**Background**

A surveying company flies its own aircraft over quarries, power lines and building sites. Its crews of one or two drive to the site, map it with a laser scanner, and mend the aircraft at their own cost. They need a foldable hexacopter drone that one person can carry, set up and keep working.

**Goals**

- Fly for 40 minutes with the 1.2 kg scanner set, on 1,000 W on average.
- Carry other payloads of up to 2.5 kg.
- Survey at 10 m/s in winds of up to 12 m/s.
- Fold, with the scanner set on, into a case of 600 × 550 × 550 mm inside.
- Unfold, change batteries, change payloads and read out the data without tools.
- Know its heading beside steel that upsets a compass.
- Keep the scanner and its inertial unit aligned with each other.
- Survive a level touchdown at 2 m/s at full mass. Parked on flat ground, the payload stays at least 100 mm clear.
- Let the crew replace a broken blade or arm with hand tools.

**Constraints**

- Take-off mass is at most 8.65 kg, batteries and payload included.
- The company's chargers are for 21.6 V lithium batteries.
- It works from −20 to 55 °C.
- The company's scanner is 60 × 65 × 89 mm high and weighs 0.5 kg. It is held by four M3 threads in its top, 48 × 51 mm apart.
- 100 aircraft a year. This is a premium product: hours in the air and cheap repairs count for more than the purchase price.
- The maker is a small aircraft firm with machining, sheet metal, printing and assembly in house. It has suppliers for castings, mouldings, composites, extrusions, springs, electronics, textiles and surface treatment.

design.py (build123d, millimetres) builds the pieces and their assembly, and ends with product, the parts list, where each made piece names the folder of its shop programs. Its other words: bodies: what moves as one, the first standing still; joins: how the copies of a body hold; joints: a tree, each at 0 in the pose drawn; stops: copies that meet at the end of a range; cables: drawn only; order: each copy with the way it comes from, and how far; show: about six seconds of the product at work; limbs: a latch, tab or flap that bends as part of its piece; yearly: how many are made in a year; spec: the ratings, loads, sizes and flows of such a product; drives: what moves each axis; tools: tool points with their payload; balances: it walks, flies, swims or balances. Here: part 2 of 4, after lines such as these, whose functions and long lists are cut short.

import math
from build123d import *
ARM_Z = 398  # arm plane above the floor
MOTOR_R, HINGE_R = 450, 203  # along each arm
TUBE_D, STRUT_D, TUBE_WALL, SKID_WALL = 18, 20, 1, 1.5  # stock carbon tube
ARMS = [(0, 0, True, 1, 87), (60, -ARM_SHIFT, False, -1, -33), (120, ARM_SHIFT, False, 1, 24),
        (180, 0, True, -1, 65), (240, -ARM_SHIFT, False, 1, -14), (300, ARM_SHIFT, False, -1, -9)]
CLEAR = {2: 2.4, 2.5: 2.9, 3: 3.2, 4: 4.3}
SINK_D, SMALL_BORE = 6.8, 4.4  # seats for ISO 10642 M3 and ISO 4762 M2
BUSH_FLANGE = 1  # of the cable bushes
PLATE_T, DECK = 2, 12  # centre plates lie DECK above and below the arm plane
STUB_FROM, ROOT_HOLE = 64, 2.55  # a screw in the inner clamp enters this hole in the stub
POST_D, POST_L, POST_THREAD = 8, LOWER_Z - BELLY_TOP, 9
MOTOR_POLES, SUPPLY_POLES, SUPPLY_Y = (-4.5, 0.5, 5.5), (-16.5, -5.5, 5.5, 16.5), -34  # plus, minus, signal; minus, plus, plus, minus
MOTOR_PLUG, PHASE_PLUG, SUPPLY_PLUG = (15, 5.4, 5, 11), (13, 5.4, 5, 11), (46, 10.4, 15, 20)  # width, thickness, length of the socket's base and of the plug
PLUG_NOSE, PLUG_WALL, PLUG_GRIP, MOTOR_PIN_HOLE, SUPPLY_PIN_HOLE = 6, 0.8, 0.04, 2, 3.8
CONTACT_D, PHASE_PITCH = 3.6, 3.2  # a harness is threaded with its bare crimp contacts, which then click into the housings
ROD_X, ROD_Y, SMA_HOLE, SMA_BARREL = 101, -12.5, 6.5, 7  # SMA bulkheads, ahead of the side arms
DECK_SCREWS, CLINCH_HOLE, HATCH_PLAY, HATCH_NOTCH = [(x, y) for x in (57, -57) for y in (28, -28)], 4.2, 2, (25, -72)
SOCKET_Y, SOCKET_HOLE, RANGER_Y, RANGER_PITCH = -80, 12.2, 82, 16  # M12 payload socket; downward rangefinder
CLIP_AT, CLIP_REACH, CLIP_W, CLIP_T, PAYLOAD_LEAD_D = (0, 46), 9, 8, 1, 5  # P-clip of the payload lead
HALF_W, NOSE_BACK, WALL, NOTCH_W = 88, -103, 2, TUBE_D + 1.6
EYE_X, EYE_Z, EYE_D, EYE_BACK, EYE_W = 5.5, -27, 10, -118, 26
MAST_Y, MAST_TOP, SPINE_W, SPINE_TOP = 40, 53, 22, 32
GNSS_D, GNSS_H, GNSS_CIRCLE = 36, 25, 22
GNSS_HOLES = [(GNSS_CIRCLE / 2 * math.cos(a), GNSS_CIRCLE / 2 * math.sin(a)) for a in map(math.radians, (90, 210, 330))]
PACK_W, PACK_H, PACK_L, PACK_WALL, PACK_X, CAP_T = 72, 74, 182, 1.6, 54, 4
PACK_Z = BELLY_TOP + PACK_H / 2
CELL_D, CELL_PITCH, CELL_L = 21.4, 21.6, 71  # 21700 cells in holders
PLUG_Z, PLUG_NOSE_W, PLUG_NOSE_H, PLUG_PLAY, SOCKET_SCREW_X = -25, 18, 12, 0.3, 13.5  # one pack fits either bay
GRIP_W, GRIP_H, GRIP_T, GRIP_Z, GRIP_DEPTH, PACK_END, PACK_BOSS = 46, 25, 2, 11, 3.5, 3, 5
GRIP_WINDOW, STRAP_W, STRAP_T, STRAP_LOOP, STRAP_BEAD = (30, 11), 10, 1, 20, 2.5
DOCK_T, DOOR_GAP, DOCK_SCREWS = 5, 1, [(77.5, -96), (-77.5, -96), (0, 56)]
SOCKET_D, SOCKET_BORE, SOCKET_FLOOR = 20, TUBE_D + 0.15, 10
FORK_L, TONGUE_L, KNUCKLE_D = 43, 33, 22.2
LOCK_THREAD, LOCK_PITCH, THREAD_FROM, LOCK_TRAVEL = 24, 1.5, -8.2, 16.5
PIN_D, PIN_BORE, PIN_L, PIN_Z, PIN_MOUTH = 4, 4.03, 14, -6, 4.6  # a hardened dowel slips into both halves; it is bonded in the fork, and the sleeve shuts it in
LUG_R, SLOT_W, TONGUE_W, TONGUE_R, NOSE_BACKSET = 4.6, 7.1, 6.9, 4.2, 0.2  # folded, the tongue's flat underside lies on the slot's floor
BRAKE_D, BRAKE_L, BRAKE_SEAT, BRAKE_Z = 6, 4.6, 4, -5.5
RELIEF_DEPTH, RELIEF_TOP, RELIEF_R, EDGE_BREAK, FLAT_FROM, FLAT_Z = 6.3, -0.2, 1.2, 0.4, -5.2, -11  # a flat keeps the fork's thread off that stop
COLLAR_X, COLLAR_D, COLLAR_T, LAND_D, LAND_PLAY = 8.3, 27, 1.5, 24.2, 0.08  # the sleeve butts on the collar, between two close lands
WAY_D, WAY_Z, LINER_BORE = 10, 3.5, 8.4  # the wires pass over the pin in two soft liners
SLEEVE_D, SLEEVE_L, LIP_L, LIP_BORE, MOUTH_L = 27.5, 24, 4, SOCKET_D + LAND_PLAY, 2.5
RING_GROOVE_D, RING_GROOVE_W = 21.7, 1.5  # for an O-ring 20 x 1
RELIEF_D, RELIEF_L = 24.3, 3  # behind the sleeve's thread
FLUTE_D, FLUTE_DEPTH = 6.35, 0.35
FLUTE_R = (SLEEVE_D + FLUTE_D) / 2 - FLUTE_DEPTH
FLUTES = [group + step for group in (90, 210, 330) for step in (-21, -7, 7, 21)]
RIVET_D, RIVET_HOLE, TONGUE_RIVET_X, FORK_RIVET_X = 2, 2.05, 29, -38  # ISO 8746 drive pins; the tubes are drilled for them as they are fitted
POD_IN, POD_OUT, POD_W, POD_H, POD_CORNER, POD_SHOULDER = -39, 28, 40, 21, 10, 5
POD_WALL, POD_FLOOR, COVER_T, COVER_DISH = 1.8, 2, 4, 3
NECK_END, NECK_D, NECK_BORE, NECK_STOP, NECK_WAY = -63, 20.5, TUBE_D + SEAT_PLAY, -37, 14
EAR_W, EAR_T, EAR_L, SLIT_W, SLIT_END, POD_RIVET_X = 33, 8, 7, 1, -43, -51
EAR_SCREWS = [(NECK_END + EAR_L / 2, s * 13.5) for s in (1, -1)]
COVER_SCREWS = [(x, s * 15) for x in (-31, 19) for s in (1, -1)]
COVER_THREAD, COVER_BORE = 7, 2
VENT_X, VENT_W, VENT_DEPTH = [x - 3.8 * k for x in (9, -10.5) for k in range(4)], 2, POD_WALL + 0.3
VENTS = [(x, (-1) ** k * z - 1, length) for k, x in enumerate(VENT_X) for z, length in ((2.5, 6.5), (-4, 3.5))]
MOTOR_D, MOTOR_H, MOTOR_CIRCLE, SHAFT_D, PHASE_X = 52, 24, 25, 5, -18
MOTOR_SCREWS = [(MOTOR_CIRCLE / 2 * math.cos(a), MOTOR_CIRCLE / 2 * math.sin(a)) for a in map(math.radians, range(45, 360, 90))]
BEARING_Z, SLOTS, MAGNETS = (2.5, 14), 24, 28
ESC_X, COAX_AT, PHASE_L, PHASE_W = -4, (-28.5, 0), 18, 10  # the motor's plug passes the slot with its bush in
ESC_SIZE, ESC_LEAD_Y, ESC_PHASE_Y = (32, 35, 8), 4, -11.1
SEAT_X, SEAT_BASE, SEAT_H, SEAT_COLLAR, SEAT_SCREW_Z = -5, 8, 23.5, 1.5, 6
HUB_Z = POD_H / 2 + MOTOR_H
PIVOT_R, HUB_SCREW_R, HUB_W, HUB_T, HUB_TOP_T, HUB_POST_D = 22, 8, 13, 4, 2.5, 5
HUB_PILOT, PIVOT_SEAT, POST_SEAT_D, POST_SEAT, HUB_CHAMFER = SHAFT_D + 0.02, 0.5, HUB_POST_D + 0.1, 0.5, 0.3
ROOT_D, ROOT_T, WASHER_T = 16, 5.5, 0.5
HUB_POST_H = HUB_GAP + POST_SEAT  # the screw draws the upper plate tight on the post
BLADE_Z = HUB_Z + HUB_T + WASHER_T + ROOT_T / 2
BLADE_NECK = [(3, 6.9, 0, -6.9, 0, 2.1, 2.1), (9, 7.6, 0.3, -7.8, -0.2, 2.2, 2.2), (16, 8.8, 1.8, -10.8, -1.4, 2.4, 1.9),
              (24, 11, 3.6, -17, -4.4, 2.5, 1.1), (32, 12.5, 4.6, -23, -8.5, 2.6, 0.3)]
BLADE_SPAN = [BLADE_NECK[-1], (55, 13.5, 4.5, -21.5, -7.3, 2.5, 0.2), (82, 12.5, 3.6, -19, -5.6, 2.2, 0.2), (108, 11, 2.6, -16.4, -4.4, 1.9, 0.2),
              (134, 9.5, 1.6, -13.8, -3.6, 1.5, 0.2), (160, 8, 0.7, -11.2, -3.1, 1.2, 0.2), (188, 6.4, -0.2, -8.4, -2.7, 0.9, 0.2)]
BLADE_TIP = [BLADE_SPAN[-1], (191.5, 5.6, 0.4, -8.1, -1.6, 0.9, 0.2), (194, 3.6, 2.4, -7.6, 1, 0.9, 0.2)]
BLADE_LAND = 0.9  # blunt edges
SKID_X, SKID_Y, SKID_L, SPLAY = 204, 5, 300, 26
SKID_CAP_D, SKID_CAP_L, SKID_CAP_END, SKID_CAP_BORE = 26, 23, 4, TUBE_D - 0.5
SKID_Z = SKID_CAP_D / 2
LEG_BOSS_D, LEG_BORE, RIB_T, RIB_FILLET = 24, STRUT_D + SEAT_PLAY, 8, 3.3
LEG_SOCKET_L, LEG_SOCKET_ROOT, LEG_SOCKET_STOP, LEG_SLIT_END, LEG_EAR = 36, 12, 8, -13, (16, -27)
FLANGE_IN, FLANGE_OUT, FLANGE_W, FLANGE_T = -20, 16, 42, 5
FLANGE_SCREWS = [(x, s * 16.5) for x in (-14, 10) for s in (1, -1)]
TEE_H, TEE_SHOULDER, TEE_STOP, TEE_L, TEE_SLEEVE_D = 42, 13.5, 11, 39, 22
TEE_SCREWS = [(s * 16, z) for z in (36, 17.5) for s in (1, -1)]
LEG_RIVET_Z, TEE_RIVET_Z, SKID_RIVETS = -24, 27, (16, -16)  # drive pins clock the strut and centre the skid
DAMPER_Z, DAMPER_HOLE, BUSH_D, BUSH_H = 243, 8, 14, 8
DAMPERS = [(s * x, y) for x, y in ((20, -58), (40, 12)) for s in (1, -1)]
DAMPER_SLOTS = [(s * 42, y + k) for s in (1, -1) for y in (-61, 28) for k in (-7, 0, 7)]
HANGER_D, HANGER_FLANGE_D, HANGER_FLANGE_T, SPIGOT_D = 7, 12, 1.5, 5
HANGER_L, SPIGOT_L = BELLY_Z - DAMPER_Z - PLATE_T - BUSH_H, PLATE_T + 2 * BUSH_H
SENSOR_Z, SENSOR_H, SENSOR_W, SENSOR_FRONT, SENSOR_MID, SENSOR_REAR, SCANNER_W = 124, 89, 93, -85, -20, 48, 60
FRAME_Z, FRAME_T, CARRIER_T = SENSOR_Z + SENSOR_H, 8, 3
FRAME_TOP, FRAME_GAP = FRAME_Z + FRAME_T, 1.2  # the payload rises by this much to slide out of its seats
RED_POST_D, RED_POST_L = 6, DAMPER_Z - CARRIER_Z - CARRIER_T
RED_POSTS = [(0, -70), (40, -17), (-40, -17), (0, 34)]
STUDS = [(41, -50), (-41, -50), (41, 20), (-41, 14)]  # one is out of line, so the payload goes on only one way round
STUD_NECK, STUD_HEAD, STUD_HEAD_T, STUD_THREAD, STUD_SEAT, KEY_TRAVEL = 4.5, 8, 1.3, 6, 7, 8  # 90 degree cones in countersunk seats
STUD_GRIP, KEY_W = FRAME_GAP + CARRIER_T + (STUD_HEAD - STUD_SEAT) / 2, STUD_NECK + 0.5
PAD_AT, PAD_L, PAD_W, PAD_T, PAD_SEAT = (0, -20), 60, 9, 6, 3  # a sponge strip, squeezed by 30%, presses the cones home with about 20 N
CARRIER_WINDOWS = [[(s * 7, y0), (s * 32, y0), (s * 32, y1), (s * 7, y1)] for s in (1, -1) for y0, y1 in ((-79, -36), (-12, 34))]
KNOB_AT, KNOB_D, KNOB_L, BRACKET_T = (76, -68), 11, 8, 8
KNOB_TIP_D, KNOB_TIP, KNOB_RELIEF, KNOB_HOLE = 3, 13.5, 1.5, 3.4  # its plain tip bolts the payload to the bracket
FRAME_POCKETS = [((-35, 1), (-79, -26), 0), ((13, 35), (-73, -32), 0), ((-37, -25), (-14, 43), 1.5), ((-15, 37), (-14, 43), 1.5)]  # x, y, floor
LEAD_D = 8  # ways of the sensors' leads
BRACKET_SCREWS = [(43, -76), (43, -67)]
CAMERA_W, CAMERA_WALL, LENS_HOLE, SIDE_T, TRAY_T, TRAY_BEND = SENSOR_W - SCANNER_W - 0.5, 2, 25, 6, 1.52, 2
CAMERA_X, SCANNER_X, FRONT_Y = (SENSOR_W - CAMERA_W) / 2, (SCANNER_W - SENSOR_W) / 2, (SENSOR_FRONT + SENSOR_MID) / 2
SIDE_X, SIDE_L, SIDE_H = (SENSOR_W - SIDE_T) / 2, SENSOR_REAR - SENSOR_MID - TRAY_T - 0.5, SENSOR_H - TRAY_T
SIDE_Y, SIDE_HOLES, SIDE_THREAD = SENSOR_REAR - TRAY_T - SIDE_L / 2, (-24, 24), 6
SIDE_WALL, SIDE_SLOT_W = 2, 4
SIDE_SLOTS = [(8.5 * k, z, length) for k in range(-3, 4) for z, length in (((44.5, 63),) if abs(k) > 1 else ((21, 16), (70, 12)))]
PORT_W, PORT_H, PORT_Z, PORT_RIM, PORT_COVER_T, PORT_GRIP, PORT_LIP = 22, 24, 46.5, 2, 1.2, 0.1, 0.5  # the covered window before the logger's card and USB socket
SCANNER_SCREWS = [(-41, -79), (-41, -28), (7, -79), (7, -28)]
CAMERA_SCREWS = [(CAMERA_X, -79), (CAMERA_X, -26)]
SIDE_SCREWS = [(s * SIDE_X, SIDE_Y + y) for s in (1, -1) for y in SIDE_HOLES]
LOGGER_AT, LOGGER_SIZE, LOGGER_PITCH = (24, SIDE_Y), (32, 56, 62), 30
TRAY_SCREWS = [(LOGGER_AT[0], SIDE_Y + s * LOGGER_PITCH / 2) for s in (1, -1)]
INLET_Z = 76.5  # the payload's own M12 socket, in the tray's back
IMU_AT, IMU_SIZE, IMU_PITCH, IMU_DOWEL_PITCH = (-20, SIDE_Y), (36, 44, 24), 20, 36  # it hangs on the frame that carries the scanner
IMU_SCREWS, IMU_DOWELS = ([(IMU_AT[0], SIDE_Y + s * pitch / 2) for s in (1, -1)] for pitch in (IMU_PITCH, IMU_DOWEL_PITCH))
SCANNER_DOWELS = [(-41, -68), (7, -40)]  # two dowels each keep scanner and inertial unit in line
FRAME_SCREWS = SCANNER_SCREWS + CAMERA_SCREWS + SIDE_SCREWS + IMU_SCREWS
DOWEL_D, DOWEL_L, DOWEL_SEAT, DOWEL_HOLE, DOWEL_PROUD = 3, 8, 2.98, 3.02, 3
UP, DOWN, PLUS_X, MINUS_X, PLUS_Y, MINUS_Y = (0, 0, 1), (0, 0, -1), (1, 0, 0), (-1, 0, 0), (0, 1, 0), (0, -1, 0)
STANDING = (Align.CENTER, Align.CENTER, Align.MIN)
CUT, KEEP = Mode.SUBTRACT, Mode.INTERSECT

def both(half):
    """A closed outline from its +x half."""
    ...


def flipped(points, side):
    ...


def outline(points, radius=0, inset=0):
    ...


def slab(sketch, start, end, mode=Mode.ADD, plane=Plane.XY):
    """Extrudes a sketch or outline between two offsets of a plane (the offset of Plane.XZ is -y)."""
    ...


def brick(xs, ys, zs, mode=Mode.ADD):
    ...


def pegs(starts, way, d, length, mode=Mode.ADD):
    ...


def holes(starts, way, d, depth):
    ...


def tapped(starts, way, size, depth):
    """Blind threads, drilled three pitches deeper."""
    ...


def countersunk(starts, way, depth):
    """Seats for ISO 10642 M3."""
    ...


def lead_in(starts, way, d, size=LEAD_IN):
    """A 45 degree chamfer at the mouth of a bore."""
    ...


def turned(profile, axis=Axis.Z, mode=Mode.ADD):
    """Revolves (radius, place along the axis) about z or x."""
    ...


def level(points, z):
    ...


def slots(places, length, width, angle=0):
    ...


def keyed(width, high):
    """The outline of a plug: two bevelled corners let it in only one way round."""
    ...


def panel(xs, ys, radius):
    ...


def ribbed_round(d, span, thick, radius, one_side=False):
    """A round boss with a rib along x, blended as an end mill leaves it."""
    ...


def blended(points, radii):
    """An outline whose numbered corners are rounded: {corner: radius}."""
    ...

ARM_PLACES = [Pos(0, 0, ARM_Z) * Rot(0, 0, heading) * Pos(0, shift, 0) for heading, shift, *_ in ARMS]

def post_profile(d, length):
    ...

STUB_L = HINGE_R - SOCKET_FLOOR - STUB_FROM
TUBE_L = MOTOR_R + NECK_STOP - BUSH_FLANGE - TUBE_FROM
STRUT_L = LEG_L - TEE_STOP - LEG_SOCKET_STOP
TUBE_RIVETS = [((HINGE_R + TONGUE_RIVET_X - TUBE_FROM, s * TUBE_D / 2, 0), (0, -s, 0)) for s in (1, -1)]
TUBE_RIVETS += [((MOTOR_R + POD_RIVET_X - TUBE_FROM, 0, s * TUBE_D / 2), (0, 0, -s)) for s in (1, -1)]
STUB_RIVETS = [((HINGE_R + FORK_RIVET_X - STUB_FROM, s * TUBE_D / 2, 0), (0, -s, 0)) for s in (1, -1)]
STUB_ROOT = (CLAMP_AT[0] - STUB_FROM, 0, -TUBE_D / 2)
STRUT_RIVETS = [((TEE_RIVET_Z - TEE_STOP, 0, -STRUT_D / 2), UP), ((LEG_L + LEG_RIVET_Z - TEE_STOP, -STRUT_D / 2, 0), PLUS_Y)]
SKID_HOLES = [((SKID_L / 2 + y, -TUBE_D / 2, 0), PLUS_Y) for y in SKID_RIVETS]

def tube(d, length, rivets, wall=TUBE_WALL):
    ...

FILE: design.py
def make_arm_stub():
    with BuildPart() as p:
        tube(TUBE_D, STUB_L, STUB_RIVETS)
        holes([STUB_ROOT], UP, ROOT_HOLE, 3)
    return p.part


def make_arm_tube():
    with BuildPart() as p:
        tube(TUBE_D, TUBE_L, TUBE_RIVETS)
    return p.part


NOSE_X = NOSE_BACKSET - TONGUE_R
FORK_PROFILE = [(SOCKET_D / 2 - 0.4, -FORK_L), (SOCKET_D / 2, 0.4 - FORK_L), (SOCKET_D / 2, THREAD_FROM), (LOCK_THREAD / 2 - 1, THREAD_FROM), (LOCK_THREAD / 2, THREAD_FROM + 1),
                (LOCK_THREAD / 2, -0.9), (KNUCKLE_D / 2, 0), (KNUCKLE_D / 2, LUG_R)]
TONGUE_PROFILE = [(SOCKET_D / 2 - 0.4, TONGUE_L), (SOCKET_D / 2, TONGUE_L - 0.4), (SOCKET_D / 2, COLLAR_X + COLLAR_T), (COLLAR_D / 2 - 0.4, COLLAR_X + COLLAR_T),
                  (COLLAR_D / 2, COLLAR_X + COLLAR_T - 0.4), (COLLAR_D / 2, COLLAR_X), (LAND_D / 2, COLLAR_X), (LAND_D / 2, RELIEF_DEPTH + 0.4), (LAND_D / 2 - 0.4, RELIEF_DEPTH),
                  (KNUCKLE_D / 2, RELIEF_DEPTH), (KNUCKLE_D / 2, NOSE_X)]


def socket_profile(mouth, way):
    """The bonded seat of a tube, with its lead-in."""
    return [(SOCKET_BORE / 2 + 0.3, mouth), (SOCKET_BORE / 2, mouth + way * 0.3), (SOCKET_BORE / 2, -way * SOCKET_FLOOR)]


def knuckle_corners(radius, way, x=0):
    """The two corners that a knuckle loses in order to swing."""
    with BuildSketch(mode=Mode.PRIVATE) as s:
        with Locations((x + way * 4, PIN_Z + radius - 8)):
            Rectangle(8, 16)
        with Locations((x, PIN_Z)):
            Circle(radius, mode=CUT)
    return s.sketch


def make_hinge_fork():
    with BuildPart() as p:
        turned([*socket_profile(-FORK_L, 1)[::-1], *FORK_PROFILE, (0, LUG_R), (0, -SOCKET_FLOOR)], Axis.X)
        brick((0, LUG_R), (-12, 12), (PIN_Z + LUG_R, 12), CUT)
        brick((-TONGUE_R, LUG_R), (-SLOT_W / 2, SLOT_W / 2), (-12, WAY_Z), CUT)
        brick((FLAT_FROM, LUG_R), (-12, 12), (-13, FLAT_Z), CUT)
        slab(both([(SLOT_W / 2, LUG_R - EDGE_BREAK), (SLOT_W / 2 + EDGE_BREAK, LUG_R)]), -12, 0, CUT, Plane(origin=(0, 0, 0), x_dir=MINUS_Y, z_dir=UP))
        slab(knuckle_corners(LUG_R, 1), -12, 12, CUT, Plane.XZ)
        holes([(LUG_R, 0, WAY_Z)], MINUS_X, WAY_D, 20)
        holes([(-TONGUE_R, 0, BRAKE_Z)], MINUS_X, BRAKE_D, BRAKE_SEAT)
        holes([(0, -12, PIN_Z)], PLUS_Y, PIN_BORE, 24)
        for s in (1, -1):
            holes([(0, s * PIN_L / 2, PIN_Z)], (0, s, 0), PIN_MOUTH, 5)  # leads the pin in, and leaves no feather edge under it
            holes([(FORK_RIVET_X, s * SOCKET_D / 2, 0)], (0, -s, 0), RIVET_D, 2)
    return p.part


def make_hinge_tongue():
    with BuildPart() as p:
        turned([*socket_profile(TONGUE_L, -1)[::-1], *TONGUE_PROFILE, (0, NOSE_X), (0, SOCKET_FLOOR)], Axis.X)
        brick((NOSE_X, 0), (-13, 13), (PIN_Z + TONGUE_R, 13), CUT)
        brick((NOSE_X, RELIEF_DEPTH), (-13, 13), (-13, PIN_Z - TONGUE_R), CUT)  # the flat that stops the fold
        for s in (1, -1):
            relief = flipped([(TONGUE_W / 2, RELIEF_TOP), (13, RELIEF_TOP), (13, -13), (TONGUE_W / 2, -13)], s)
            slab(blended(relief, {0: RELIEF_R}), NOSE_X, RELIEF_DEPTH, CUT, Plane.YZ)
            holes([(TONGUE_RIVET_X, s * SOCKET_D / 2, 0)], (0, -s, 0), RIVET_D, 2)
        slab(knuckle_corners(TONGUE_R, -1, NOSE_BACKSET), -12, 12, CUT, Plane.XZ)
        holes([(NOSE_X, 0, WAY_Z)], PLUS_X, WAY_D, 20)
        holes([(0, -12, PIN_Z)], PLUS_Y, PIN_BORE, 24)
    return p.part


SLEEVE_BACK, THREAD_END = COLLAR_X - SLEEVE_L, COLLAR_X - MOUTH_L
LIP_END, RING_X = SLEEVE_BACK + LIP_L, SLEEVE_BACK + LIP_L / 2
SLEEVE_PROFILE = [(SLEEVE_D / 2 - 0.25, COLLAR_X), (SLEEVE_D / 2, COLLAR_X - 0.25), (SLEEVE_D / 2, SLEEVE_BACK + 1.5), (SLEEVE_D / 2 - 1.5, SLEEVE_BACK)]
MOUTH_PROFILE = [((LAND_D + LAND_PLAY) / 2 + 0.3, COLLAR_X), ((LAND_D + LAND_PLAY) / 2, COLLAR_X - 0.3), ((LAND_D + LAND_PLAY) / 2, THREAD_END)]


def make_lock_sleeve():
    """A jam nut on the fork. Its flat end presses the tongue's collar and pulls the pin taut; lip and mouth centre it on both halves, so no play is left"""
    with BuildPart() as p:
        turned([*SLEEVE_PROFILE, (LIP_BORE / 2, SLEEVE_BACK), (LIP_BORE / 2, LIP_END), (LOCK_THREAD / 2, LIP_END), (LOCK_THREAD / 2, THREAD_END), *MOUTH_PROFILE[::-1]], Axis.X)
        holes([(LIP_END, 0, 0)], PLUS_X, RELIEF_D, RELIEF_L)
        holes([(RING_X - RING_GROOVE_W / 2, 0, 0)], PLUS_X, RING_GROOVE_D, RING_GROOVE_W)
        holes([(SLEEVE_BACK, FLUTE_R * math.cos(a), FLUTE_R * math.sin(a)) for a in map(math.radians, FLUTES)], PLUS_X, FLUTE_D, SLEEVE_L)
    return p.part


def pod_points():
    w, c = POD_W / 2, POD_CORNER
    half = [(POD_IN, w - POD_SHOULDER), (POD_IN + POD_SHOULDER, w), (POD_OUT - c, w), (POD_OUT, w - c)]
    return [*half, *[(x, -y) for x, y in reversed(half)]]


def pod_plan():
    return outline(pod_points(), 4)


def pod_room(boss):
    """It keeps so far off the cover screws"""
    (back, y), (front, _) = COVER_SCREWS[::2]
    w, end, corner = POD_W / 2 - POD_WALL, POD_OUT - POD_WALL, POD_W / 2 - POD_CORNER - 0.8
    half = [(NECK_STOP + 2, y - boss), (back + boss, y - boss), (back + boss, w), (front - boss, w), (front - boss, y - boss), (end + corner - y + boss, y - boss), (end, corner)]
    points = [*half, *[(x, -y) for x, y in reversed(half)]]
    return blended(points, {k: 2 if k in (1, 4, 9, 12) else 3.3 for k in range(len(points))})

def make_pod():
    """Motor on top, speed controller inside, and a slit neck that pinches the arm."""
    h, ear_back, flank = POD_H / 2, NECK_END + EAR_L, NECK_D / 2 + 0.1
    neck = [(NECK_END, EAR_W / 2), (ear_back, EAR_W / 2), (ear_back, flank), (POD_IN, flank), (POD_IN, flank + 2.9), (POD_IN + 1, flank)]
    with BuildPart() as p:
        slab(ribbed_round(NECK_D, EAR_W, EAR_T, 3), NECK_END, POD_IN + 1, plane=Plane.YZ)
        slab(blended([*neck, *[(x, -y) for x, y in reversed(neck)]], {2: 3, 3: 2.8, 8: 2.8, 9: 3}), -h, h, KEEP)
        slab(pod_plan(), -h, h)
        slab(pod_room(2.5), -h, h - POD_FLOOR, CUT)
        holes([(NECK_END, 0, 0)], PLUS_X, NECK_BORE, NECK_STOP - NECK_END)
        lead_in([(NECK_END, 0, 0)], PLUS_X, NECK_BORE)
        holes([(NECK_STOP, 0, 0)], PLUS_X, NECK_WAY, 4)
        brick((NECK_END, SLIT_END), (-EAR_W, EAR_W), (-SLIT_W / 2, SLIT_W / 2), CUT)
        holes(level(EAR_SCREWS, 0), DOWN, CLEAR[2], h)
        holes(level(EAR_SCREWS, 0), UP, 2, h)
        holes([(POD_RIVET_X, 0, -h)], UP, RIVET_D, POD_H)
        holes(level(MOTOR_SCREWS, h), DOWN, CLEAR[3], POD_FLOOR)
        holes([(0, 0, h)], DOWN, 10, POD_FLOOR)
        slab(slots([(PHASE_X, 0)], PHASE_L, PHASE_W, 90), 0, h, CUT)
        tapped(level(COVER_SCREWS, -h), UP, 2, COVER_THREAD)
        for x, z, length in VENTS:
            slab(slots([(x, z)], length, VENT_W, 90), -POD_W / 2, POD_W / 2, CUT, Plane.XZ)
    return p.part


def make_pod_cover():
    with BuildPart() as p:
        slab(pod_plan(), 0, COVER_T)
        slab(pod_room(3.5), COVER_T - COVER_DISH, COVER_T, CUT)
        holes(level(COVER_SCREWS, 0), UP, CLEAR[2], COVER_T)
        holes(level(COVER_SCREWS, 0), UP, SMALL_BORE, COVER_BORE)
        holes(level([COAX_AT], 0), UP, 8, COVER_T)  # drain, or the way of the antenna's cable
    return p.part


def make_antenna_seat():
    """Stands on the cover of an inverted pod."""
    with BuildPart() as p:
        with Locations((SEAT_X, 0, SEAT_BASE)):
            Cone(28, GNSS_D / 2 + 2, SEAT_H - SEAT_COLLAR - SEAT_BASE, align=STANDING)
            Cylinder(GNSS_D / 2 + 1, SEAT_H - SEAT_BASE, align=STANDING)
        slab(pod_plan(), SEAT_BASE, SEAT_H, KEEP)
        slab(pod_plan(), 0, SEAT_BASE)
        brick((-35, 25), (-10, 10), (0, SEAT_BASE - WALL), CUT)  # hollow between the screws
        brick((-25, 14), (-17.5, 17.5), (0, SEAT_BASE - WALL), CUT)
        with BuildPart(mode=Mode.PRIVATE) as hollow:
            with Locations((SEAT_X, 0, 0)):
                add(make_stepped([(0, 0), (24.5, 0), (24.5, SEAT_BASE), (17.5, SEAT_H - 3), (0, SEAT_H - 3)]))
            slab(outline(pod_points(), inset=2.5), 0, SEAT_H, KEEP)
        add(hollow.part, mode=CUT)
        holes([(SEAT_X, 0, 0)], UP, 10, SEAT_H)
        holes([(SEAT_X + x, y, 0) for x, y in GNSS_HOLES], UP, CLEAR[2.5], SEAT_H)
        holes(level(COVER_SCREWS, 0), UP, CLEAR[2], SEAT_H)
        holes(level(COVER_SCREWS, SEAT_SCREW_Z), UP, SMALL_BORE, SEAT_H)
        for s in (1, -1):
            for z in (9.5, 12, 14.5):  # grip lines
                brick((SEAT_X - 4, SEAT_X + 4), (s * (POD_W / 2 - 0.7), s * POD_W), (z, z + 1.2), CUT)
    return p.part


# ---------------------------------------------------------------- propellers
PIVOTS = [(PIVOT_R, 0), (-PIVOT_R, 0)]
HUB_SCREWS = [(HUB_SCREW_R, 0), (-HUB_SCREW_R, 0)]


def make_hub_base():
    with BuildPart() as p:
        slab(slots([(0, 0)], 2 * PIVOT_R + HUB_W, HUB_W), 0, HUB_T)
        pegs(level(PIVOTS, HUB_T), UP, HUB_POST_D, HUB_POST_H)
        chamfer(p.edges().group_by(Axis.Z)[-1], HUB_CHAMFER)
        holes(level(PIVOTS, 0), UP, 3, HUB_T + HUB_POST_H)
        holes(level(HUB_SCREWS, 0), UP, CLEAR[3], HUB_T)
        holes([(0, 0, 0)], UP, HUB_PILOT, HUB_T)
        lead_in([(0, 0, 0)], UP, HUB_PILOT, HUB_CHAMFER)
    return p.part


def make_hub_top():
    with BuildPart() as p:
        slab(slots([(0, 0)], 2 * PIVOT_R + HUB_W, HUB_W), 0, HUB_TOP_T)
        for s in (1, -1):
            slab(outline(flipped([(4.5, -4), (15.5, -4), (15.5, 4), (4.5, 4)], s), 1.7), 0, HUB_TOP_T, CUT)
        holes([(0, 0, 0)], UP, 6, HUB_TOP_T)
        holes(level(PIVOTS, 0), UP, CLEAR[3], HUB_TOP_T)
        holes(level(PIVOTS, HUB_TOP_T), DOWN, 9, PIVOT_SEAT)
        holes(level(PIVOTS, 0), UP, POST_SEAT_D, POST_SEAT)  # the posts sit in these, so that the plate ties them together
    return p.part


def airfoil(x, lead_y, lead_z, trail_y, trail_z, above, below):
    """One section of the blade: thickest a third of the way back."""
    shape = [(0, 0), (0.06, 0.48), (0.17, 0.85), (0.33, 1), (0.55, 0.85), (0.78, 0.48), (1, 0)]
    top, bottom = ([(x, lead_y + f * (trail_y - lead_y), lead_z + f * (trail_z - lead_z) + way * (BLADE_LAND / 2 + k * thick)) for f, k in shape]
                   for way, thick in ((1, above), (-1, below)))
    steps = [f for f, _ in shape]
    return Face(Wire([Edge.make_spline(top, parameters=steps), Edge.make_line(top[-1], bottom[-1]),
                      Edge.make_spline(bottom, parameters=steps), Edge.make_line(bottom[0], top[0])]))


def make_blade_ccw(hand=1):
    with BuildPart() as p:
        Cylinder(ROOT_D / 2, ROOT_T)
        for rows in (BLADE_NECK, BLADE_SPAN, BLADE_TIP):
            loft([airfoil(*row) for row in rows])
        holes([(0, 0, -ROOT_T / 2)], UP, HUB_POST_D + 0.2, ROOT_T)
        if hand < 0:
            mirror(about=Plane.XZ, mode=Mode.REPLACE)
    return p.part


def make_blade_cw():
    return make_blade_ccw(-1)


# ---------------------------------------------------------------- landing gear
def make_leg_strut():
    with BuildPart() as p:
        tube(STRUT_D, STRUT_L, STRUT_RIVETS)
    return p.part


def make_skid():
    with BuildPart() as p:
        tube(TUBE_D, SKID_L, SKID_HOLES, SKID_WALL)
    return p.part


def on_flange(x, z):
    """A point of the level flange in the socket's own x and z."""
    a = math.radians(SPLAY)
    return x * math.cos(a) + z * math.sin(a), z * math.cos(a) - x * math.sin(a)


FLANGE_HOLES = [(on_flange(x, 0)[0], y, on_flange(x, 0)[1]) for x, y in FLANGE_SCREWS]
FLANGE_DOWN = (on_flange(0, -1)[0], 0, on_flange(0, -1)[1])


def make_leg_socket():
    r, (ear_x, ear_z), root = LEG_BOSS_D / 2 + 0.2, LEG_EAR, -LEG_SOCKET_ROOT
    flange = [on_flange(x, z) for x, z in ((FLANGE_OUT, -FLANGE_T), (FLANGE_OUT, 0), (FLANGE_IN, 0), (FLANGE_IN, -FLANGE_T))]
    side = [(-r, root), (-r, -LEG_SOCKET_L), (r, -LEG_SOCKET_L), (r, ear_z - 4), (ear_x + 3.5, ear_z - 4), (ear_x + 3.5, ear_z + 4), (r, ear_z + 4), (r, root)]
    with BuildPart() as p:
        slab(ribbed_round(LEG_BOSS_D, ear_x + 3.5, RIB_T, RIB_FILLET, one_side=True), -LEG_SOCKET_L, root)
        slab(blended(side, {3: 3.3, 4: 2, 5: 2, 6: 3.3}), -20, 20, KEEP, Plane.XZ)
        slab([*flange, (-r, root), (r, root)], -r, r, plane=Plane.XZ)
        slab(flange, -FLANGE_W / 2, FLANGE_W / 2, plane=Plane.XZ)
        holes([(0, 0, -LEG_SOCKET_L)], UP, LEG_BORE, LEG_SOCKET_L - LEG_SOCKET_STOP)
        lead_in([(0, 0, -LEG_SOCKET_L)], UP, LEG_BORE)
        holes([(0, 0, LEG_RIVET_Z)], MINUS_Y, RIVET_D, r)
        brick((-25, 25), (-SLIT_W / 2, SLIT_W / 2), (-LEG_SOCKET_L, LEG_SLIT_END), CUT)
        holes([(ear_x, 0, ear_z)], MINUS_Y, CLEAR[2.5], 10)
        holes([(ear_x, 0, ear_z)], PLUS_Y, 2.5, 10)
        holes(FLANGE_HOLES, FLANGE_DOWN, 3, FLANGE_T)
    return p.part


def make_tee_joint():
    """Four screws pinch the strut. The skid is pinned, and bonded through the slit."""
    r = LEG_BOSS_D / 2
    with BuildPart() as p:
        slab(Rot(0, 0, 90) * ribbed_round(LEG_BOSS_D, TEE_L, RIB_T, RIB_FILLET), TEE_SHOULDER, TEE_H)
        brick((-r, r), (-r, r), (0, TEE_SHOULDER))
        pegs([(0, -r, 0)], PLUS_Y, LEG_BOSS_D, LEG_BOSS_D)
        slab(Rot(0, 0, 90) * ribbed_round(TEE_SLEEVE_D, TEE_SHOULDER + 4, RIB_T, 2.1, one_side=True), -TEE_L / 2, TEE_L / 2, plane=Plane.XZ)
        holes([(0, -TEE_L / 2, 0)], PLUS_Y, SOCKET_BORE, TEE_L)
        lead_in([(0, TEE_L / 2, 0)], MINUS_Y, SOCKET_BORE)
        lead_in([(0, 0, TEE_H)], DOWN, LEG_BORE)
        holes([(0, 0, TEE_RIVET_Z), *((0, y, 0) for y in SKID_RIVETS)], PLUS_X, RIVET_D, r + 1)
        holes([(0, 0, TEE_STOP)], UP, LEG_BORE, TEE_H)
        brick((-SLIT_W / 2, SLIT_W / 2), (-TEE_L / 2, TEE_L / 2), (0, TEE_H), CUT)
        holes([(0, y, z) for y, z in TEE_SCREWS], PLUS_X, CLEAR[2.5], 10)
        holes([(0, y, z) for y, z in TEE_SCREWS], MINUS_X, 2.5, 10)
    return p.part


def make_skid_cap():
    r = SKID_CAP_D / 2
    with BuildPart() as p:
        turned([(0, 0), (r, 0), (r, 7), (r - 1.2, SKID_CAP_L), (TUBE_D / 2 + 0.5, SKID_CAP_L),
                (SKID_CAP_BORE / 2, SKID_CAP_L - 1), (SKID_CAP_BORE / 2, SKID_CAP_END), (0, SKID_CAP_END)])
        fillet(p.edges().filter_by(GeomType.CIRCLE).sort_by(Axis.Z)[0], 3)
    return p.part


# ---------------------------------------------------------------- payload mount and sensor
HANGER_PROFILE = [(SPIGOT_D / 2 - 0.3, -SPIGOT_L), (SPIGOT_D / 2, 0.3 - SPIGOT_L), (SPIGOT_D / 2, 0), (HANGER_FLANGE_D / 2, 0), (HANGER_FLANGE_D / 2, HANGER_FLANGE_T),
                  (HANGER_D / 2, HANGER_FLANGE_T + 2), (HANGER_D / 2, HANGER_L - 0.3), (HANGER_D / 2 - 0.3, HANGER_L)]


def make_hanger():
    with BuildPart() as p:
        turned([(0, -SPIGOT_L), *HANGER_PROFILE, (0, HANGER_L)])
        tapped([(0, 0, -SPIGOT_L)], UP, 3, POST_THREAD)
        tapped([(0, 0, HANGER_L)], DOWN, 3, POST_THREAD)
    return p.part


def make_damper_plate():
    front = [(6, -77), (11, -73), (17, -78), (28, -78), (34, -72), (52, -76)]
    with BuildPart() as p:
        slab(outline(both([*front, (52, -48), (47, -42), (47, -2), (52, 4), (52, 42)]), 3), 0, PLATE_T)
        slab(outline(both([(29, -43), (29, 9)]), 8), 0, PLATE_T, CUT)
        slab(slots(DAMPER_SLOTS, 13, 3.6), 0, PLATE_T, CUT)
        holes(level(DAMPERS, 0), UP, DAMPER_HOLE, PLATE_T)
        holes(level(RED_POSTS, 0), UP, CLEAR[3], PLATE_T)
    return p.part


def make_payload_post():
    with BuildPart() as p:
        turned(post_profile(RED_POST_D, RED_POST_L))
        holes([(0, 0, 0)], UP, 3, RED_POST_L)
    return p.part


def make_carrier():
    """The payload's studs enter the wide ends of its keyholes, slide back and drop into their seats"""
    with BuildPart() as p:
        slab(outline(both([(49, SENSOR_FRONT), (49, 42)]), 3), 0, CARRIER_T)
        for window in CARRIER_WINDOWS:
            slab(outline(window, 4), 0, CARRIER_T, CUT)
        slab(slots([(x, y - KEY_TRAVEL / 2) for x, y in STUDS], KEY_TRAVEL + KEY_W, KEY_W, 90), 0, CARRIER_T, CUT)
        holes([(x, y - KEY_TRAVEL, 0) for x, y in STUDS], UP, STUD_HEAD + 0.6, CARRIER_T)
        lead_in(level(STUDS, CARRIER_T), DOWN, KEY_W, (STUD_SEAT - KEY_W) / 2)
        countersunk(level(RED_POSTS + BRACKET_SCREWS, 0), UP, CARRIER_T)
    return p.part


def make_release_bracket():
    """Laps over the carrier and takes the knob's tip."""
    x, y, r = *KNOB_AT, KNOB_D / 2
    plan = [(38, -81), (56, -81), (56, y - r), (x + r, y - r), (x + r, y + r), (63, y + r), (63, -44), (52, -44), (52, y + r), (38, y + r)]
    with BuildPart() as p:
        slab(blended(plan, {0: 2, 1: 2, 2: 3.3, 3: 5, 4: 5, 5: 3.3, 6: 4, 7: 4, 8: 3.3, 9: 2}), 0, BRACKET_T)
        brick((30, 49.3), (-90, -40), (0, CARRIER_T), CUT)
        holes(level(BRACKET_SCREWS, 0), UP, 3, BRACKET_T)
        holes([(x, y, 0)], UP, KNOB_HOLE, BRACKET_T)
    return p.part


KNOB_PROFILE = [(KNOB_TIP_D / 2 - 0.6, KNOB_TIP), (KNOB_TIP_D / 2, KNOB_TIP - 0.6), (KNOB_TIP_D / 2, FRAME_T + 1), (2, FRAME_T + 0.5), (2, 0),
                (KNOB_D / 2 - 0.5, 0), (KNOB_D / 2, -0.5), (KNOB_D / 2, 0.5 - KNOB_L), (KNOB_D / 2 - 0.5, -KNOB_L)]
STUD_PROFILE = [(1.1, -STUD_THREAD), (1.5, 0.4 - STUD_THREAD), (1.5, 0), (STUD_NECK / 2, 0), (STUD_NECK / 2, STUD_GRIP - (STUD_HEAD - STUD_NECK) / 2), (STUD_HEAD / 2, STUD_GRIP)]
STUD_RELIEF, STUD_SLOT = (2.3, 1.1), 0.794


def make_release_knob():
    with BuildPart() as p:
        turned([(0, KNOB_TIP), *KNOB_PROFILE, (0, -KNOB_L)])
        turned([(KNOB_TIP_D / 2, 0), (2, 0), (2, KNOB_RELIEF), (KNOB_TIP_D / 2, KNOB_RELIEF)], mode=CUT)
    return p.part


def make_payload_stud():
    """Slotted for a screwdriver"""
    top, (root, relief) = STUD_GRIP + STUD_HEAD_T, STUD_RELIEF
    with BuildPart() as p:
        turned([(0, -STUD_THREAD), *STUD_PROFILE, (STUD_HEAD / 2, top), (0, top)])
        turned([(root / 2, 0), (root / 2, -relief), (STUD_NECK / 2, -relief), (STUD_NECK / 2, 0)], mode=CUT)
        brick((-STUD_HEAD, STUD_HEAD), (-STUD_SLOT / 2, STUD_SLOT / 2), (top - STUD_SLOT, top), CUT)
    return p.part


def make_payload_frame():
    (x, y), r, w = KNOB_AT, KNOB_D / 2, SENSOR_W / 2 + 2
    plan = [(-w, SENSOR_FRONT), (w, SENSOR_FRONT), (w, y - r), (x + r, y - r), (x + r, y + r), (w, y + r), (w, SENSOR_REAR), (-w, SENSOR_REAR)]
    with BuildPart() as p:
        slab(blended(plan, {0: 2, 1: 2, 2: 4.2, 3: 5, 4: 5, 5: 4.2, 6: 2, 7: 2}), 0, FRAME_T)
        for xs, ys, floor in FRAME_POCKETS:
            slab(panel(xs, ys, 5), floor, FRAME_T, CUT)
        holes(level(SCANNER_DOWELS + IMU_DOWELS, 0), UP, DOWEL_SEAT, FRAME_T)
        countersunk(level(FRAME_SCREWS, FRAME_T), DOWN, FRAME_T)
        holes(level(STUDS, 0), UP, 3, FRAME_T)
        slab(slots([PAD_AT], PAD_L, PAD_W), FRAME_T - PAD_SEAT, FRAME_T, CUT)
        holes([(x, y, 0)], UP, 4, FRAME_T)
    return p.part


CAMERA_FIXINGS, CAMERA_ROOF, CAMERA_SEAT, LENS_X = [(-15, 62), (15, 62)], 9, CAMERA_W / 2 - 1.5, -1
CAMERA_TAPS, CAMERA_THREAD = [(x - CAMERA_X, y - FRONT_Y, SENSOR_H) for x, y in CAMERA_SCREWS], 5.5
CAMERA_WAY = (0, (SENSOR_MID - SENSOR_FRONT) / 2, 44)  # for the camera's lead


def make_camera_housing():
    """Open toward the scanner, which closes it."""
    w, half, boss = CAMERA_W / 2, (SENSOR_MID - SENSOR_FRONT) / 2, SENSOR_H - CAMERA_ROOF
    room = [(half - CAMERA_WALL, CAMERA_WALL), (half - CAMERA_WALL, boss), (22, boss), (13, SENSOR_H - CAMERA_WALL)]
    with BuildPart() as p:
        brick((-w, w), (-half, half), (0, SENSOR_H))
        slab(outline(both(room), 6), -w, CAMERA_SEAT, CUT, Plane.YZ)
        holes([(LENS_X, 0, 0)], UP, LENS_HOLE, CAMERA_WALL)
        tapped(CAMERA_TAPS, DOWN, 3, CAMERA_THREAD)
        holes([(w, y, z) for y, z in CAMERA_FIXINGS], MINUS_X, CLEAR[2.5], CAMERA_WALL + 1)
        holes([CAMERA_WAY], MINUS_Y, LEAD_D, CAMERA_WALL)
    return p.part


def port_outline(more=0):
    return outline(both([(PORT_W / 2 + more, -PORT_H / 2 - more), (PORT_W / 2 + more, PORT_H / 2 + more)]), 2 + more)


def make_logger_side(side=-1):
    """Hollowed from the inside, between the bosses of its four screws"""
    y, boss, rim = SIDE_HOLES[1] - 5, SIDE_THREAD + 3.5, SIDE_L / 2 - SIDE_WALL
    hollow = [(y, SIDE_WALL), (y, boss), (rim, boss), (rim, SIDE_H - boss), (y, SIDE_H - boss), (y, SIDE_H - SIDE_WALL)]
    with BuildPart() as p:
        brick((-SIDE_T / 2, SIDE_T / 2), (-SIDE_L / 2, SIDE_L / 2), (0, SIDE_H))
        slab(outline(both(hollow), 3.3), -side * SIDE_T / 2, side * (SIDE_T / 2 - SIDE_WALL), CUT, Plane.YZ)
        if side > 0:
            slab(Pos(0, PORT_Z) * port_outline(), -SIDE_T, SIDE_T, CUT, Plane.YZ)
        for y, z, length in SIDE_SLOTS:
            slab(slots([(y, z)], length, SIDE_SLOT_W, 90), -SIDE_T, SIDE_T, CUT, Plane.YZ)
        tapped([(0, y, SIDE_H) for y in SIDE_HOLES], DOWN, 3, SIDE_THREAD)
        tapped([(0, y, 0) for y in SIDE_HOLES], UP, 2.5, SIDE_THREAD)
        slab([(SIDE_L / 2 - TRAY_BEND, 0), (SIDE_L / 2, 0), (SIDE_L / 2, TRAY_BEND)], -SIDE_T, SIDE_T, CUT, Plane.YZ)
    return p.part


def make_port_side():
    return make_logger_side(1)


def make_port_cover():
    """A rubber cap. The lip of its skirt springs behind the wall, and a finger nail lifts its rim."""
    with BuildPart() as p:
        slab(port_outline(PORT_RIM), 0, PORT_COVER_T)
        slab(port_outline(PORT_GRIP), -SIDE_WALL, 0)
        loft([Plane.XY.offset(z) * port_outline(more) for z, more in ((-SIDE_WALL, PORT_LIP), (-SIDE_WALL - 1, -0.3))])
        slab(port_outline(-PORT_COVER_T), -SIDE_WALL - 1, 0, CUT)
    return p.part


def make_logger_tray():
    """Floor and back of the logger's box"""
    with BuildPart() as p:
        front, inner = SIDE_Y - SIDE_L / 2, SENSOR_REAR - TRAY_T
        section = [(front, 0), (SENSOR_REAR, 0), (SENSOR_REAR, SENSOR_H), (inner, SENSOR_H), (inner, TRAY_T), (front, TRAY_T)]
        slab(blended(section, {1: TRAY_BEND + TRAY_T, 4: TRAY_BEND}), -SENSOR_W / 2, SENSOR_W / 2, plane=Plane.YZ)
        holes(level(SIDE_SCREWS + TRAY_SCREWS, 0), UP, CLEAR[2.5], TRAY_T)
        holes([(LOGGER_AT[0], inner, INLET_Z)], PLUS_Y, SOCKET_HOLE, TRAY_T)
    return p.part


# ---------------------------------------------------------------- bought parts
HEADS = {"ISO4762": {2: (3.8, 2), 2.5: (4.5, 2.5), 3: (5.5, 3)}, "ISO7380": {2.5: (4.7, 1.4), 3: (5.7, 1.65)}, "ISO10642": {3: (6.72, 1.86)}, "TAPPING": {2.2: (4.2, 1.8)}}
KEYS = {"ISO4762": {2: 1.5, 2.5: 2, 3: 2.5}, "ISO7380": {2.5: 1.5, 3: 2}, "ISO10642": {3: 2}, "TAPPING": {2.2: 1.4}}


def make_screw(name):
    standard, size = name.split()
    d, length = map(float, size.lstrip("M").split("x"))
    (head, high), r = HEADS[standard][d], d / 2
    crown = {"ISO4762": [(r, 0), (head / 2, 0), (head / 2, 0.9 * high), (head / 2 - 0.1 * high, high), (0, high)],
             "ISO10642": [(r, -high), (head / 2, 0), (0, 0)]}.get(standard, [(r, 0), (head / 2, 0), (head / 2, 0.2 * high), (0.4 * head, 0.65 * high), (0.24 * head, high), (0, high)])
    with BuildPart() as p:
        turned([(0, -length), (r - 0.3, -length), (r, 0.3 - length), *crown])
        with BuildSketch(Plane.XY.offset(crown[-1][1])):
            RegularPolygon(KEYS[standard][d] / 2, 6, major_radius=False)
        extrude(amount=-0.55 * high, mode=CUT)
    return p.part


def make_ring(bore, d, high, z=0):
    with BuildPart() as p:
        pegs([(0, 0, z)], UP, d, high)
        if bore:
            holes([(0, 0, z)], UP, bore, high)
    return p.part


def make_nut(bore, flats, high, collar=0):
    with BuildPart() as p:
        with BuildSketch():
            RegularPolygon(flats / 2, 6, major_radius=False)
        extrude(amount=high)
        if collar:
            pegs([(0, 0, high)], UP, flats - 0.4, collar)
        holes([(0, 0, 0)], UP, bore, high + collar)
    return p.part


def make_stepped(profile):
    with BuildPart() as p:
        turned(profile)
    return p.part


def make_unit(length, width, high, screws=(), size=2.5):
    """A boxed electronic unit, with tapped holes in its underside."""
    with BuildPart() as p:
        with BuildSketch():
            RectangleRounded(length, width, 1.5)
        extrude(amount=high)
        if screws:
            holes(level(screws, 0), UP, size, 5.5)
    return p.part


def make_clinch_nut():
    """Self-clinching M3, of the hardened kind that seats in 7075 sheet"""
    return make_stepped([(1.5, 1.5), (3.15, 1.5), (3.15, 0), (CLINCH_HOLE / 2, 0), (CLINCH_HOLE / 2, -0.9), (1.5, -0.9)])


def make_o_ring():
    with BuildPart() as p:
        Torus(SOCKET_D / 2 + 0.45, 0.5)
    return p.part


def make_bush(length, width, deep):
    """A flanged rubber bush, a little larger than its hole or slot."""
    def section(more):
        with BuildSketch(mode=Mode.PRIVATE) as s:
            SlotOverall(length + more, width + more, rotation=90) if length > width else Circle((width + more) / 2)
        return s.sketch
    with BuildPart() as p:
        slab(section(0.2), -deep, 0)
        slab(section(2.5), 0, BUSH_FLANGE)
        slab(section(-2), -deep, BUSH_FLANGE, CUT)
    return p.part


def make_motor_base():
    with BuildPart() as p:
        turned([(5.5, 0), (23.5, 0), (25.5, 2), (25.5, 4.5), (7, 4.5), (7, 19), (5.5, 19), (5.5, BEARING_Z[1]), (4.6, BEARING_Z[1]), (4.6, BEARING_Z[0] + 5), (5.5, BEARING_Z[0] + 5)])
        holes(level(MOTOR_SCREWS, 0), UP, 3, 4.5)
        slab(slots([(PHASE_X, 0)], 12, 5, 90), 0, 4.5, CUT)
    return p.part


def make_motor_stator():
    """The laminated star with its coils"""
    with BuildPart() as p:
        pegs([(0, 0, 8)], UP, 28, 8)
        with Locations((0, 0, 12)), PolarLocations(17.5, SLOTS):
            Box(7.6, 3, 12)
        with Locations((0, 0, 12)), PolarLocations(21.8, SLOTS):
            Box(1.2, 4.6, 8)
        holes([(0, 0, 8)], UP, 14, 8)
    return p.part


def make_motor_magnets():
    """The steel ring that carries the magnets"""
    with BuildPart() as p:
        turned([(24.3, 7.5), (25, 7.5), (25, 16.5), (24.3, 16.5)])
        with Locations((0, 0, 12)), PolarLocations(23.7, MAGNETS):
            Box(1.6, 4, 9)
    return p.part

def make_motor_bell():
    """Bell, shaft and circlip. Its top is a cone in a dish, inside a raised rim."""
    r, s = MOTOR_D / 2, SHAFT_D / 2
    grooves = [point for z in (7.5, 19.5) for point in ((r, z), (r - 0.4, z + 0.4), (r, z + 0.8))]
    with BuildPart() as p:
        turned([(0, 0.8), (s, 0.8), (s, 1.7), (3.4, 1.7), (3.4, 2.4), (s, 2.4), (s, 19.1), (3.4, 19.1), (3.4, 19.6), (12, 19.6), (13, 19), (r - 1, 19), (r - 1, 5.3), (r, 5.3),
                *grooves, (r, 21.3), (r - 1, 22.2), (r - 2, 22.2), (r - 3, 20.2), (20, 20.2), (11, MOTOR_H), (s, MOTOR_H), (s, MOTOR_H + 3), (s - 0.4, MOTOR_H + 3.4), (0, MOTOR_H + 3.4)])
        holes(level(HUB_SCREWS, MOTOR_H), DOWN, 3, 4.4)
    return p.part


def make_gnss_antenna():
    with BuildPart() as p:
        Cylinder(GNSS_D / 2, GNSS_H, align=STANDING)
        fillet(p.edges().sort_by(Axis.Z)[-1], 1.5)
        pegs([(0, 0, 0)], DOWN, 8, 6)  # SMA plug
        holes(level(GNSS_HOLES, 0), UP, 2.5, 5.5)
    return p.part


ROD_KNUCKLE, ROD_TIP = (8, 0, -36), (94, -88, -47)


def make_radio_antenna(side=1):
    """A swivel dipole on an SMA bulkhead."""
    knuckle, tip = (Vector(side * x, y, z) for x, y, z in (ROD_KNUCKLE, ROD_TIP))
    with BuildPart() as p:
        pegs([(0, 0, 0)], UP, 6.35, PLATE_T + 2.4)
        pegs([(0, 0, PLATE_T + 2.4)], UP, 3.2, SMA_BARREL)  # crimp barrel
        pegs([(0, 0, 0)], DOWN, 9, 5)
        neck = Vector(0, 0, -3.5)
        pegs([neck], knuckle - neck, 10.5, (knuckle - neck).length - 7)
        pegs([neck], knuckle - neck, 7, (knuckle - neck).length)
        with Locations(Plane(knuckle, z_dir=tip - knuckle).location):
            add(make_stepped([(0, -6), (3.5, -6), (6, -3), (6, 14), (4.2, (tip - knuckle).length - 2), (2.5, (tip - knuckle).length), (0, (tip - knuckle).length)]))
    return p.part


def make_forward_sensor():
    with BuildPart() as p:
        brick((-EYE_W / 2, EYE_W / 2), (0, 12), (-10.5, 10.5))
        pegs([(EYE_X, 0, 0), (-EYE_X, 0, 0)], MINUS_Y, EYE_D - 0.4, 5.5)
    return p.part


def make_cell_block():
    """Eighteen cells in their holders, with the management board in front."""
    with BuildPart() as p:
        pegs([(i * CELL_PITCH, 0, k * CELL_PITCH) for i in (-1, 0, 1) for k in (-1, 0, 1)], MINUS_Y, CELL_D, 2 * CELL_L)
        for y0, y1 in ((-4, 0), (-CELL_L - 4, 4 - CELL_L), (-2 * CELL_L - 8, 4 - 2 * CELL_L)):
            brick((-28, 28), (y0, y1), (-28, 28))
        brick((-24, 24), (-2 * CELL_L, 0), (-PACK_H / 2 + PACK_WALL, -30))  # foam bed
    return p.part


def make_battery_plug():
    with BuildPart() as p:
        brick((-11, 11), (0, 12), (-8, 8))
        brick((-13, 13), (CAP_T, CAP_T + 2), (-9.5, 9.5))
        rows = ((0, PLUG_PLAY + 0.8), (0.8, PLUG_PLAY), (7, PLUG_PLAY))
        loft([Plane.XZ.offset(-y) * keyed(PLUG_NOSE_W + 2 * more, PLUG_NOSE_H + 2 * more) for y, more in rows], ruled=True, mode=CUT)
    return p.part


def make_battery_socket():
    with BuildPart() as p:
        loft([Plane.XZ.offset(-y) * keyed(PLUG_NOSE_W - 2 * less, PLUG_NOSE_H - 2 * less) for y, less in ((0, 0), (DOCK_T + 5.7, 0), (DOCK_T + 6.5, 0.8))], ruled=True)
        brick((-10, 10), (-6, 0), (-8, 8))
        brick((-17, 17), (-2, 0), (-6, 6))
        holes([(s * SOCKET_SCREW_X, 0, 0) for s in (1, -1)], MINUS_Y, CLEAR[2], 2)
    return p.part


def make_pull_strap():
    """A loop of webbing; its ends are melted to beads. y = 0 is the pack's rear face."""
    w, end = GRIP_WINDOW[0] / 2 - 0.4, GRIP_W / 2 - 0.3
    with BuildPart() as p:
        for less, mode in ((0, Mode.ADD), (STRAP_T, CUT)):
            loop = both([(w - less, -GRIP_T - STRAP_T), (w - less, STRAP_LOOP + STRAP_T - less)])
            slab(blended(loop, {1: 11 - less, 2: 11 - less}), -STRAP_W / 2, STRAP_W / 2, mode)
        for s in (1, -1):
            brick((s * w, s * end), (-GRIP_T - STRAP_T, -GRIP_T), (-STRAP_W / 2, STRAP_W / 2))
            brick((s * (end - STRAP_BEAD), s * end), (-GRIP_T - STRAP_BEAD, -GRIP_T), (-STRAP_W / 2, STRAP_W / 2))
    return p.part


def make_frame_pad():
    """As it is squeezed under the carrier."""
    with BuildPart() as p:
        slab(slots([(0, 0)], PAD_L - 1, PAD_W - 1), 0, PAD_SEAT + FRAME_GAP + 0.15)
    return p.part


def make_socket(width, thick, base, _, contacts=()):
    with BuildPart() as p:
        Box(width, thick, base, align=STANDING)
        slab(keyed(width - 2 * PLUG_WALL, thick - 2 * PLUG_WALL), base, base + PLUG_NOSE)
        for x in contacts:
            holes([(x, 0, base)], UP, MOTOR_PIN_HOLE, PLUG_NOSE)
    return p.part


def make_plug(width, thick, base, length, contacts=()):
    """It stands where it sits on its socket."""
    with BuildPart() as p:
        brick((-width / 2, width / 2), (-thick / 2, thick / 2), (base, base + length))
        slab(keyed(width - 2 * PLUG_WALL - PLUG_GRIP, thick - 2 * PLUG_WALL - PLUG_GRIP), base, base + PLUG_NOSE + 0.5, CUT)
        for x in contacts:
            holes([(x, 0, base)], UP, CONTACT_D, length)
    return p.part


def make_plug_contact():
    """One of a motor plug's two power contacts; the thin signal contacts are left out"""
    tip, shoulder, r = MOTOR_PLUG[2] + 0.5, MOTOR_PLUG[2] + PLUG_NOSE + 0.5, MOTOR_PIN_HOLE / 2
    return make_stepped([(0, tip), (r - 0.4, tip), (r, tip + 0.8), (r, shoulder), (CONTACT_D / 2, shoulder), (CONTACT_D / 2, PLUG_END), (0, PLUG_END)])


PLUG_END, POWER_POLES = sum(MOTOR_PLUG[2:]), MOTOR_POLES[:2]
ESC_SOCKETS = [Plane((x - ESC_X, y, ESC_SIZE[2] + MOTOR_PLUG[1] / 2), x_dir=(0, s, 0), z_dir=(s, 0, 0)).location for x, y, s in ((0, ESC_LEAD_Y, -1), (-PLUG_END, ESC_PHASE_Y, 1))]


def make_speed_controller():
    with BuildPart() as p:
        add(make_unit(*ESC_SIZE))
        add(ESC_SOCKETS[0] * make_socket(*MOTOR_PLUG, POWER_POLES))
        add(ESC_SOCKETS[1] * make_socket(*PHASE_PLUG))
    return p.part


SCANNER_FACE = [(x, z) for x in (-23, 23) for z in (15, 84)] + [(0, 15), (0, 50), (27.5, 38)]


def make_scanner():
    """It looks down through the window in its underside"""
    half = (SENSOR_MID - SENSOR_FRONT) / 2
    with BuildPart() as p:
        Box(SCANNER_W, 2 * half, SENSOR_H, align=STANDING)
        chamfer(p.edges().filter_by(Axis.Z), 0.5)
        holes([(0, 0, 0)], UP, 50, 1.5)
        holes([(x, -half, z) for x, z in SCANNER_FACE], PLUS_Y, 3, 5)
        holes([(x - SCANNER_X, y - FRONT_Y, SENSOR_H) for x, y in SCANNER_SCREWS], DOWN, 3, 6)
        holes([(x - SCANNER_X, y - FRONT_Y, SENSOR_H) for x, y in SCANNER_DOWELS], DOWN, DOWEL_HOLE, DOWEL_PROUD + 1)
    return p.part


IMU_TAPS, LOGGER_TAPS = ([(0, s * pitch / 2) for s in (1, -1)] for pitch in (IMU_PITCH, LOGGER_PITCH))


def make_inertial_unit():
    with BuildPart() as p:
        add(make_unit(*IMU_SIZE, IMU_TAPS, 3))
        holes([(0, s * IMU_DOWEL_PITCH / 2, 0) for s in (1, -1)], UP, DOWEL_HOLE, DOWEL_PROUD + 1)
    return p.part


def make_logger():
    """Its microSD slot and USB-C socket stand forward, toward the window"""
    face = LOGGER_SIZE[0] / 2 + 2
    with BuildPart() as p:
        add(make_unit(*LOGGER_SIZE, LOGGER_TAPS))
        slab(Pos(0, PORT_Z) * port_outline(-1), 0, face, plane=Plane.YZ)
        brick((face - 12, face), (-5.75, 5.75), (PORT_Z + 4.4, PORT_Z + 5.6), CUT)
        slab(slots([(0, PORT_Z - 5)], 8.4, 2.6), face - 6.2, face, CUT, Plane.YZ)
    return p.part


def make_lead_clip():
    """A P-clip, as it hangs under the belly."""
    r = PAYLOAD_LEAD_D / 2 + CLIP_T
    with BuildPart() as p:
        brick((-CLIP_W / 2, CLIP_REACH), (-CLIP_W / 2, CLIP_W / 2), (-2 * CLIP_T, 0))
        pegs([(CLIP_REACH, -CLIP_W / 2, -r)], PLUS_Y, 2 * r, CLIP_W)
        holes([(CLIP_REACH, -CLIP_W / 2, -r)], PLUS_Y, PAYLOAD_LEAD_D, CLIP_W)
        holes([(0, 0, 0)], DOWN, CLEAR[3], 2 * CLIP_T)
    return p.part


def make_camera():
    x = CAMERA_SEAT
    with BuildPart() as p:
        brick((-15, x), (-24, 24), (34, 72))
        pegs([(LENS_X, 0, 34)], DOWN, 24, 31)
        holes([(x, y, z) for y, z in CAMERA_FIXINGS], MINUS_X, 2.5, 5)
    return p.part


# ---------------------------------------------------------------- where the copies stand
FLIP = Rot(180, 0, 0)
SIDES = (Rot(0, 0, 0), Rot(0, 0, 180))


def at(points, z, turn=Rot(0, 0, 0)):
    return [Pos(x, y, z) * turn for x, y in points]


def facing(point, way):
    """The place of a screw whose head looks that way."""
    return Plane(point, z_dir=way).location


def within(frames, *places):
    return [frame * place for frame in frames for place in places]


HINGES = within(ARM_PLACES, Pos(HINGE_R, 0, 0))
PODS = [arm * Pos(MOTOR_R, 0, 0) * Rot(180 * inverted, 0, 0) for arm, (_, _, inverted, *_) in zip(ARM_PLACES, ARMS)]
UPRIGHT = [k for k, arm in enumerate(ARMS) if not arm[2]]
INVERTED = [k for k, arm in enumerate(ARMS) if arm[2]]
MOTORS = within(PODS, Pos(0, 0, POD_H / 2))
COVER_Z = -POD_H / 2 - COVER_T
SEATS = within([PODS[k] for k in INVERTED], Pos(0, 0, COVER_Z) * FLIP)
SPINS = [Rot(0, 0, (angle - heading) * (-1 if inverted else 1)) for heading, _, inverted, _, angle in ARMS]
HUBS = [pod * spin * Pos(0, 0, HUB_Z) for pod, spin in zip(PODS, SPINS)]
BLADES = [[hub * side * Pos(PIVOT_R, 0, BLADE_Z - HUB_Z) * Rot(180 * arm[2], 0, 0) for side in SIDES] for hub, arm in zip(HUBS, ARMS)]
HANDED = {hand: [k for k, arm in enumerate(ARMS) if arm[3] == hand] for hand in (1, -1)}
BODY, MAST = Pos(0, 0, ARM_Z), Pos(0, MAST_Y, ARM_Z + MAST_TOP)
ANTENNAS = [*within(SEATS, Pos(SEAT_X, 0, SEAT_H)), MAST]
LEGS = [Pos(0, SKID_Y, 0) * side * Pos(SKID_X, 0, SKID_Z) * Rot(0, -SPLAY, 0) for side in SIDES]
PACKS = [Pos(s * PACK_X, 0, PACK_Z) for s in (1, -1)]
PACK_FACES, GRIPS = within(PACKS, Pos(0, -PACK_L / 2, 0)), within(PACKS, Pos(0, PACK_L / 2, 0))
SOCKETS = within(PACK_FACES, Pos(0, -DOCK_T, PLUG_Z))
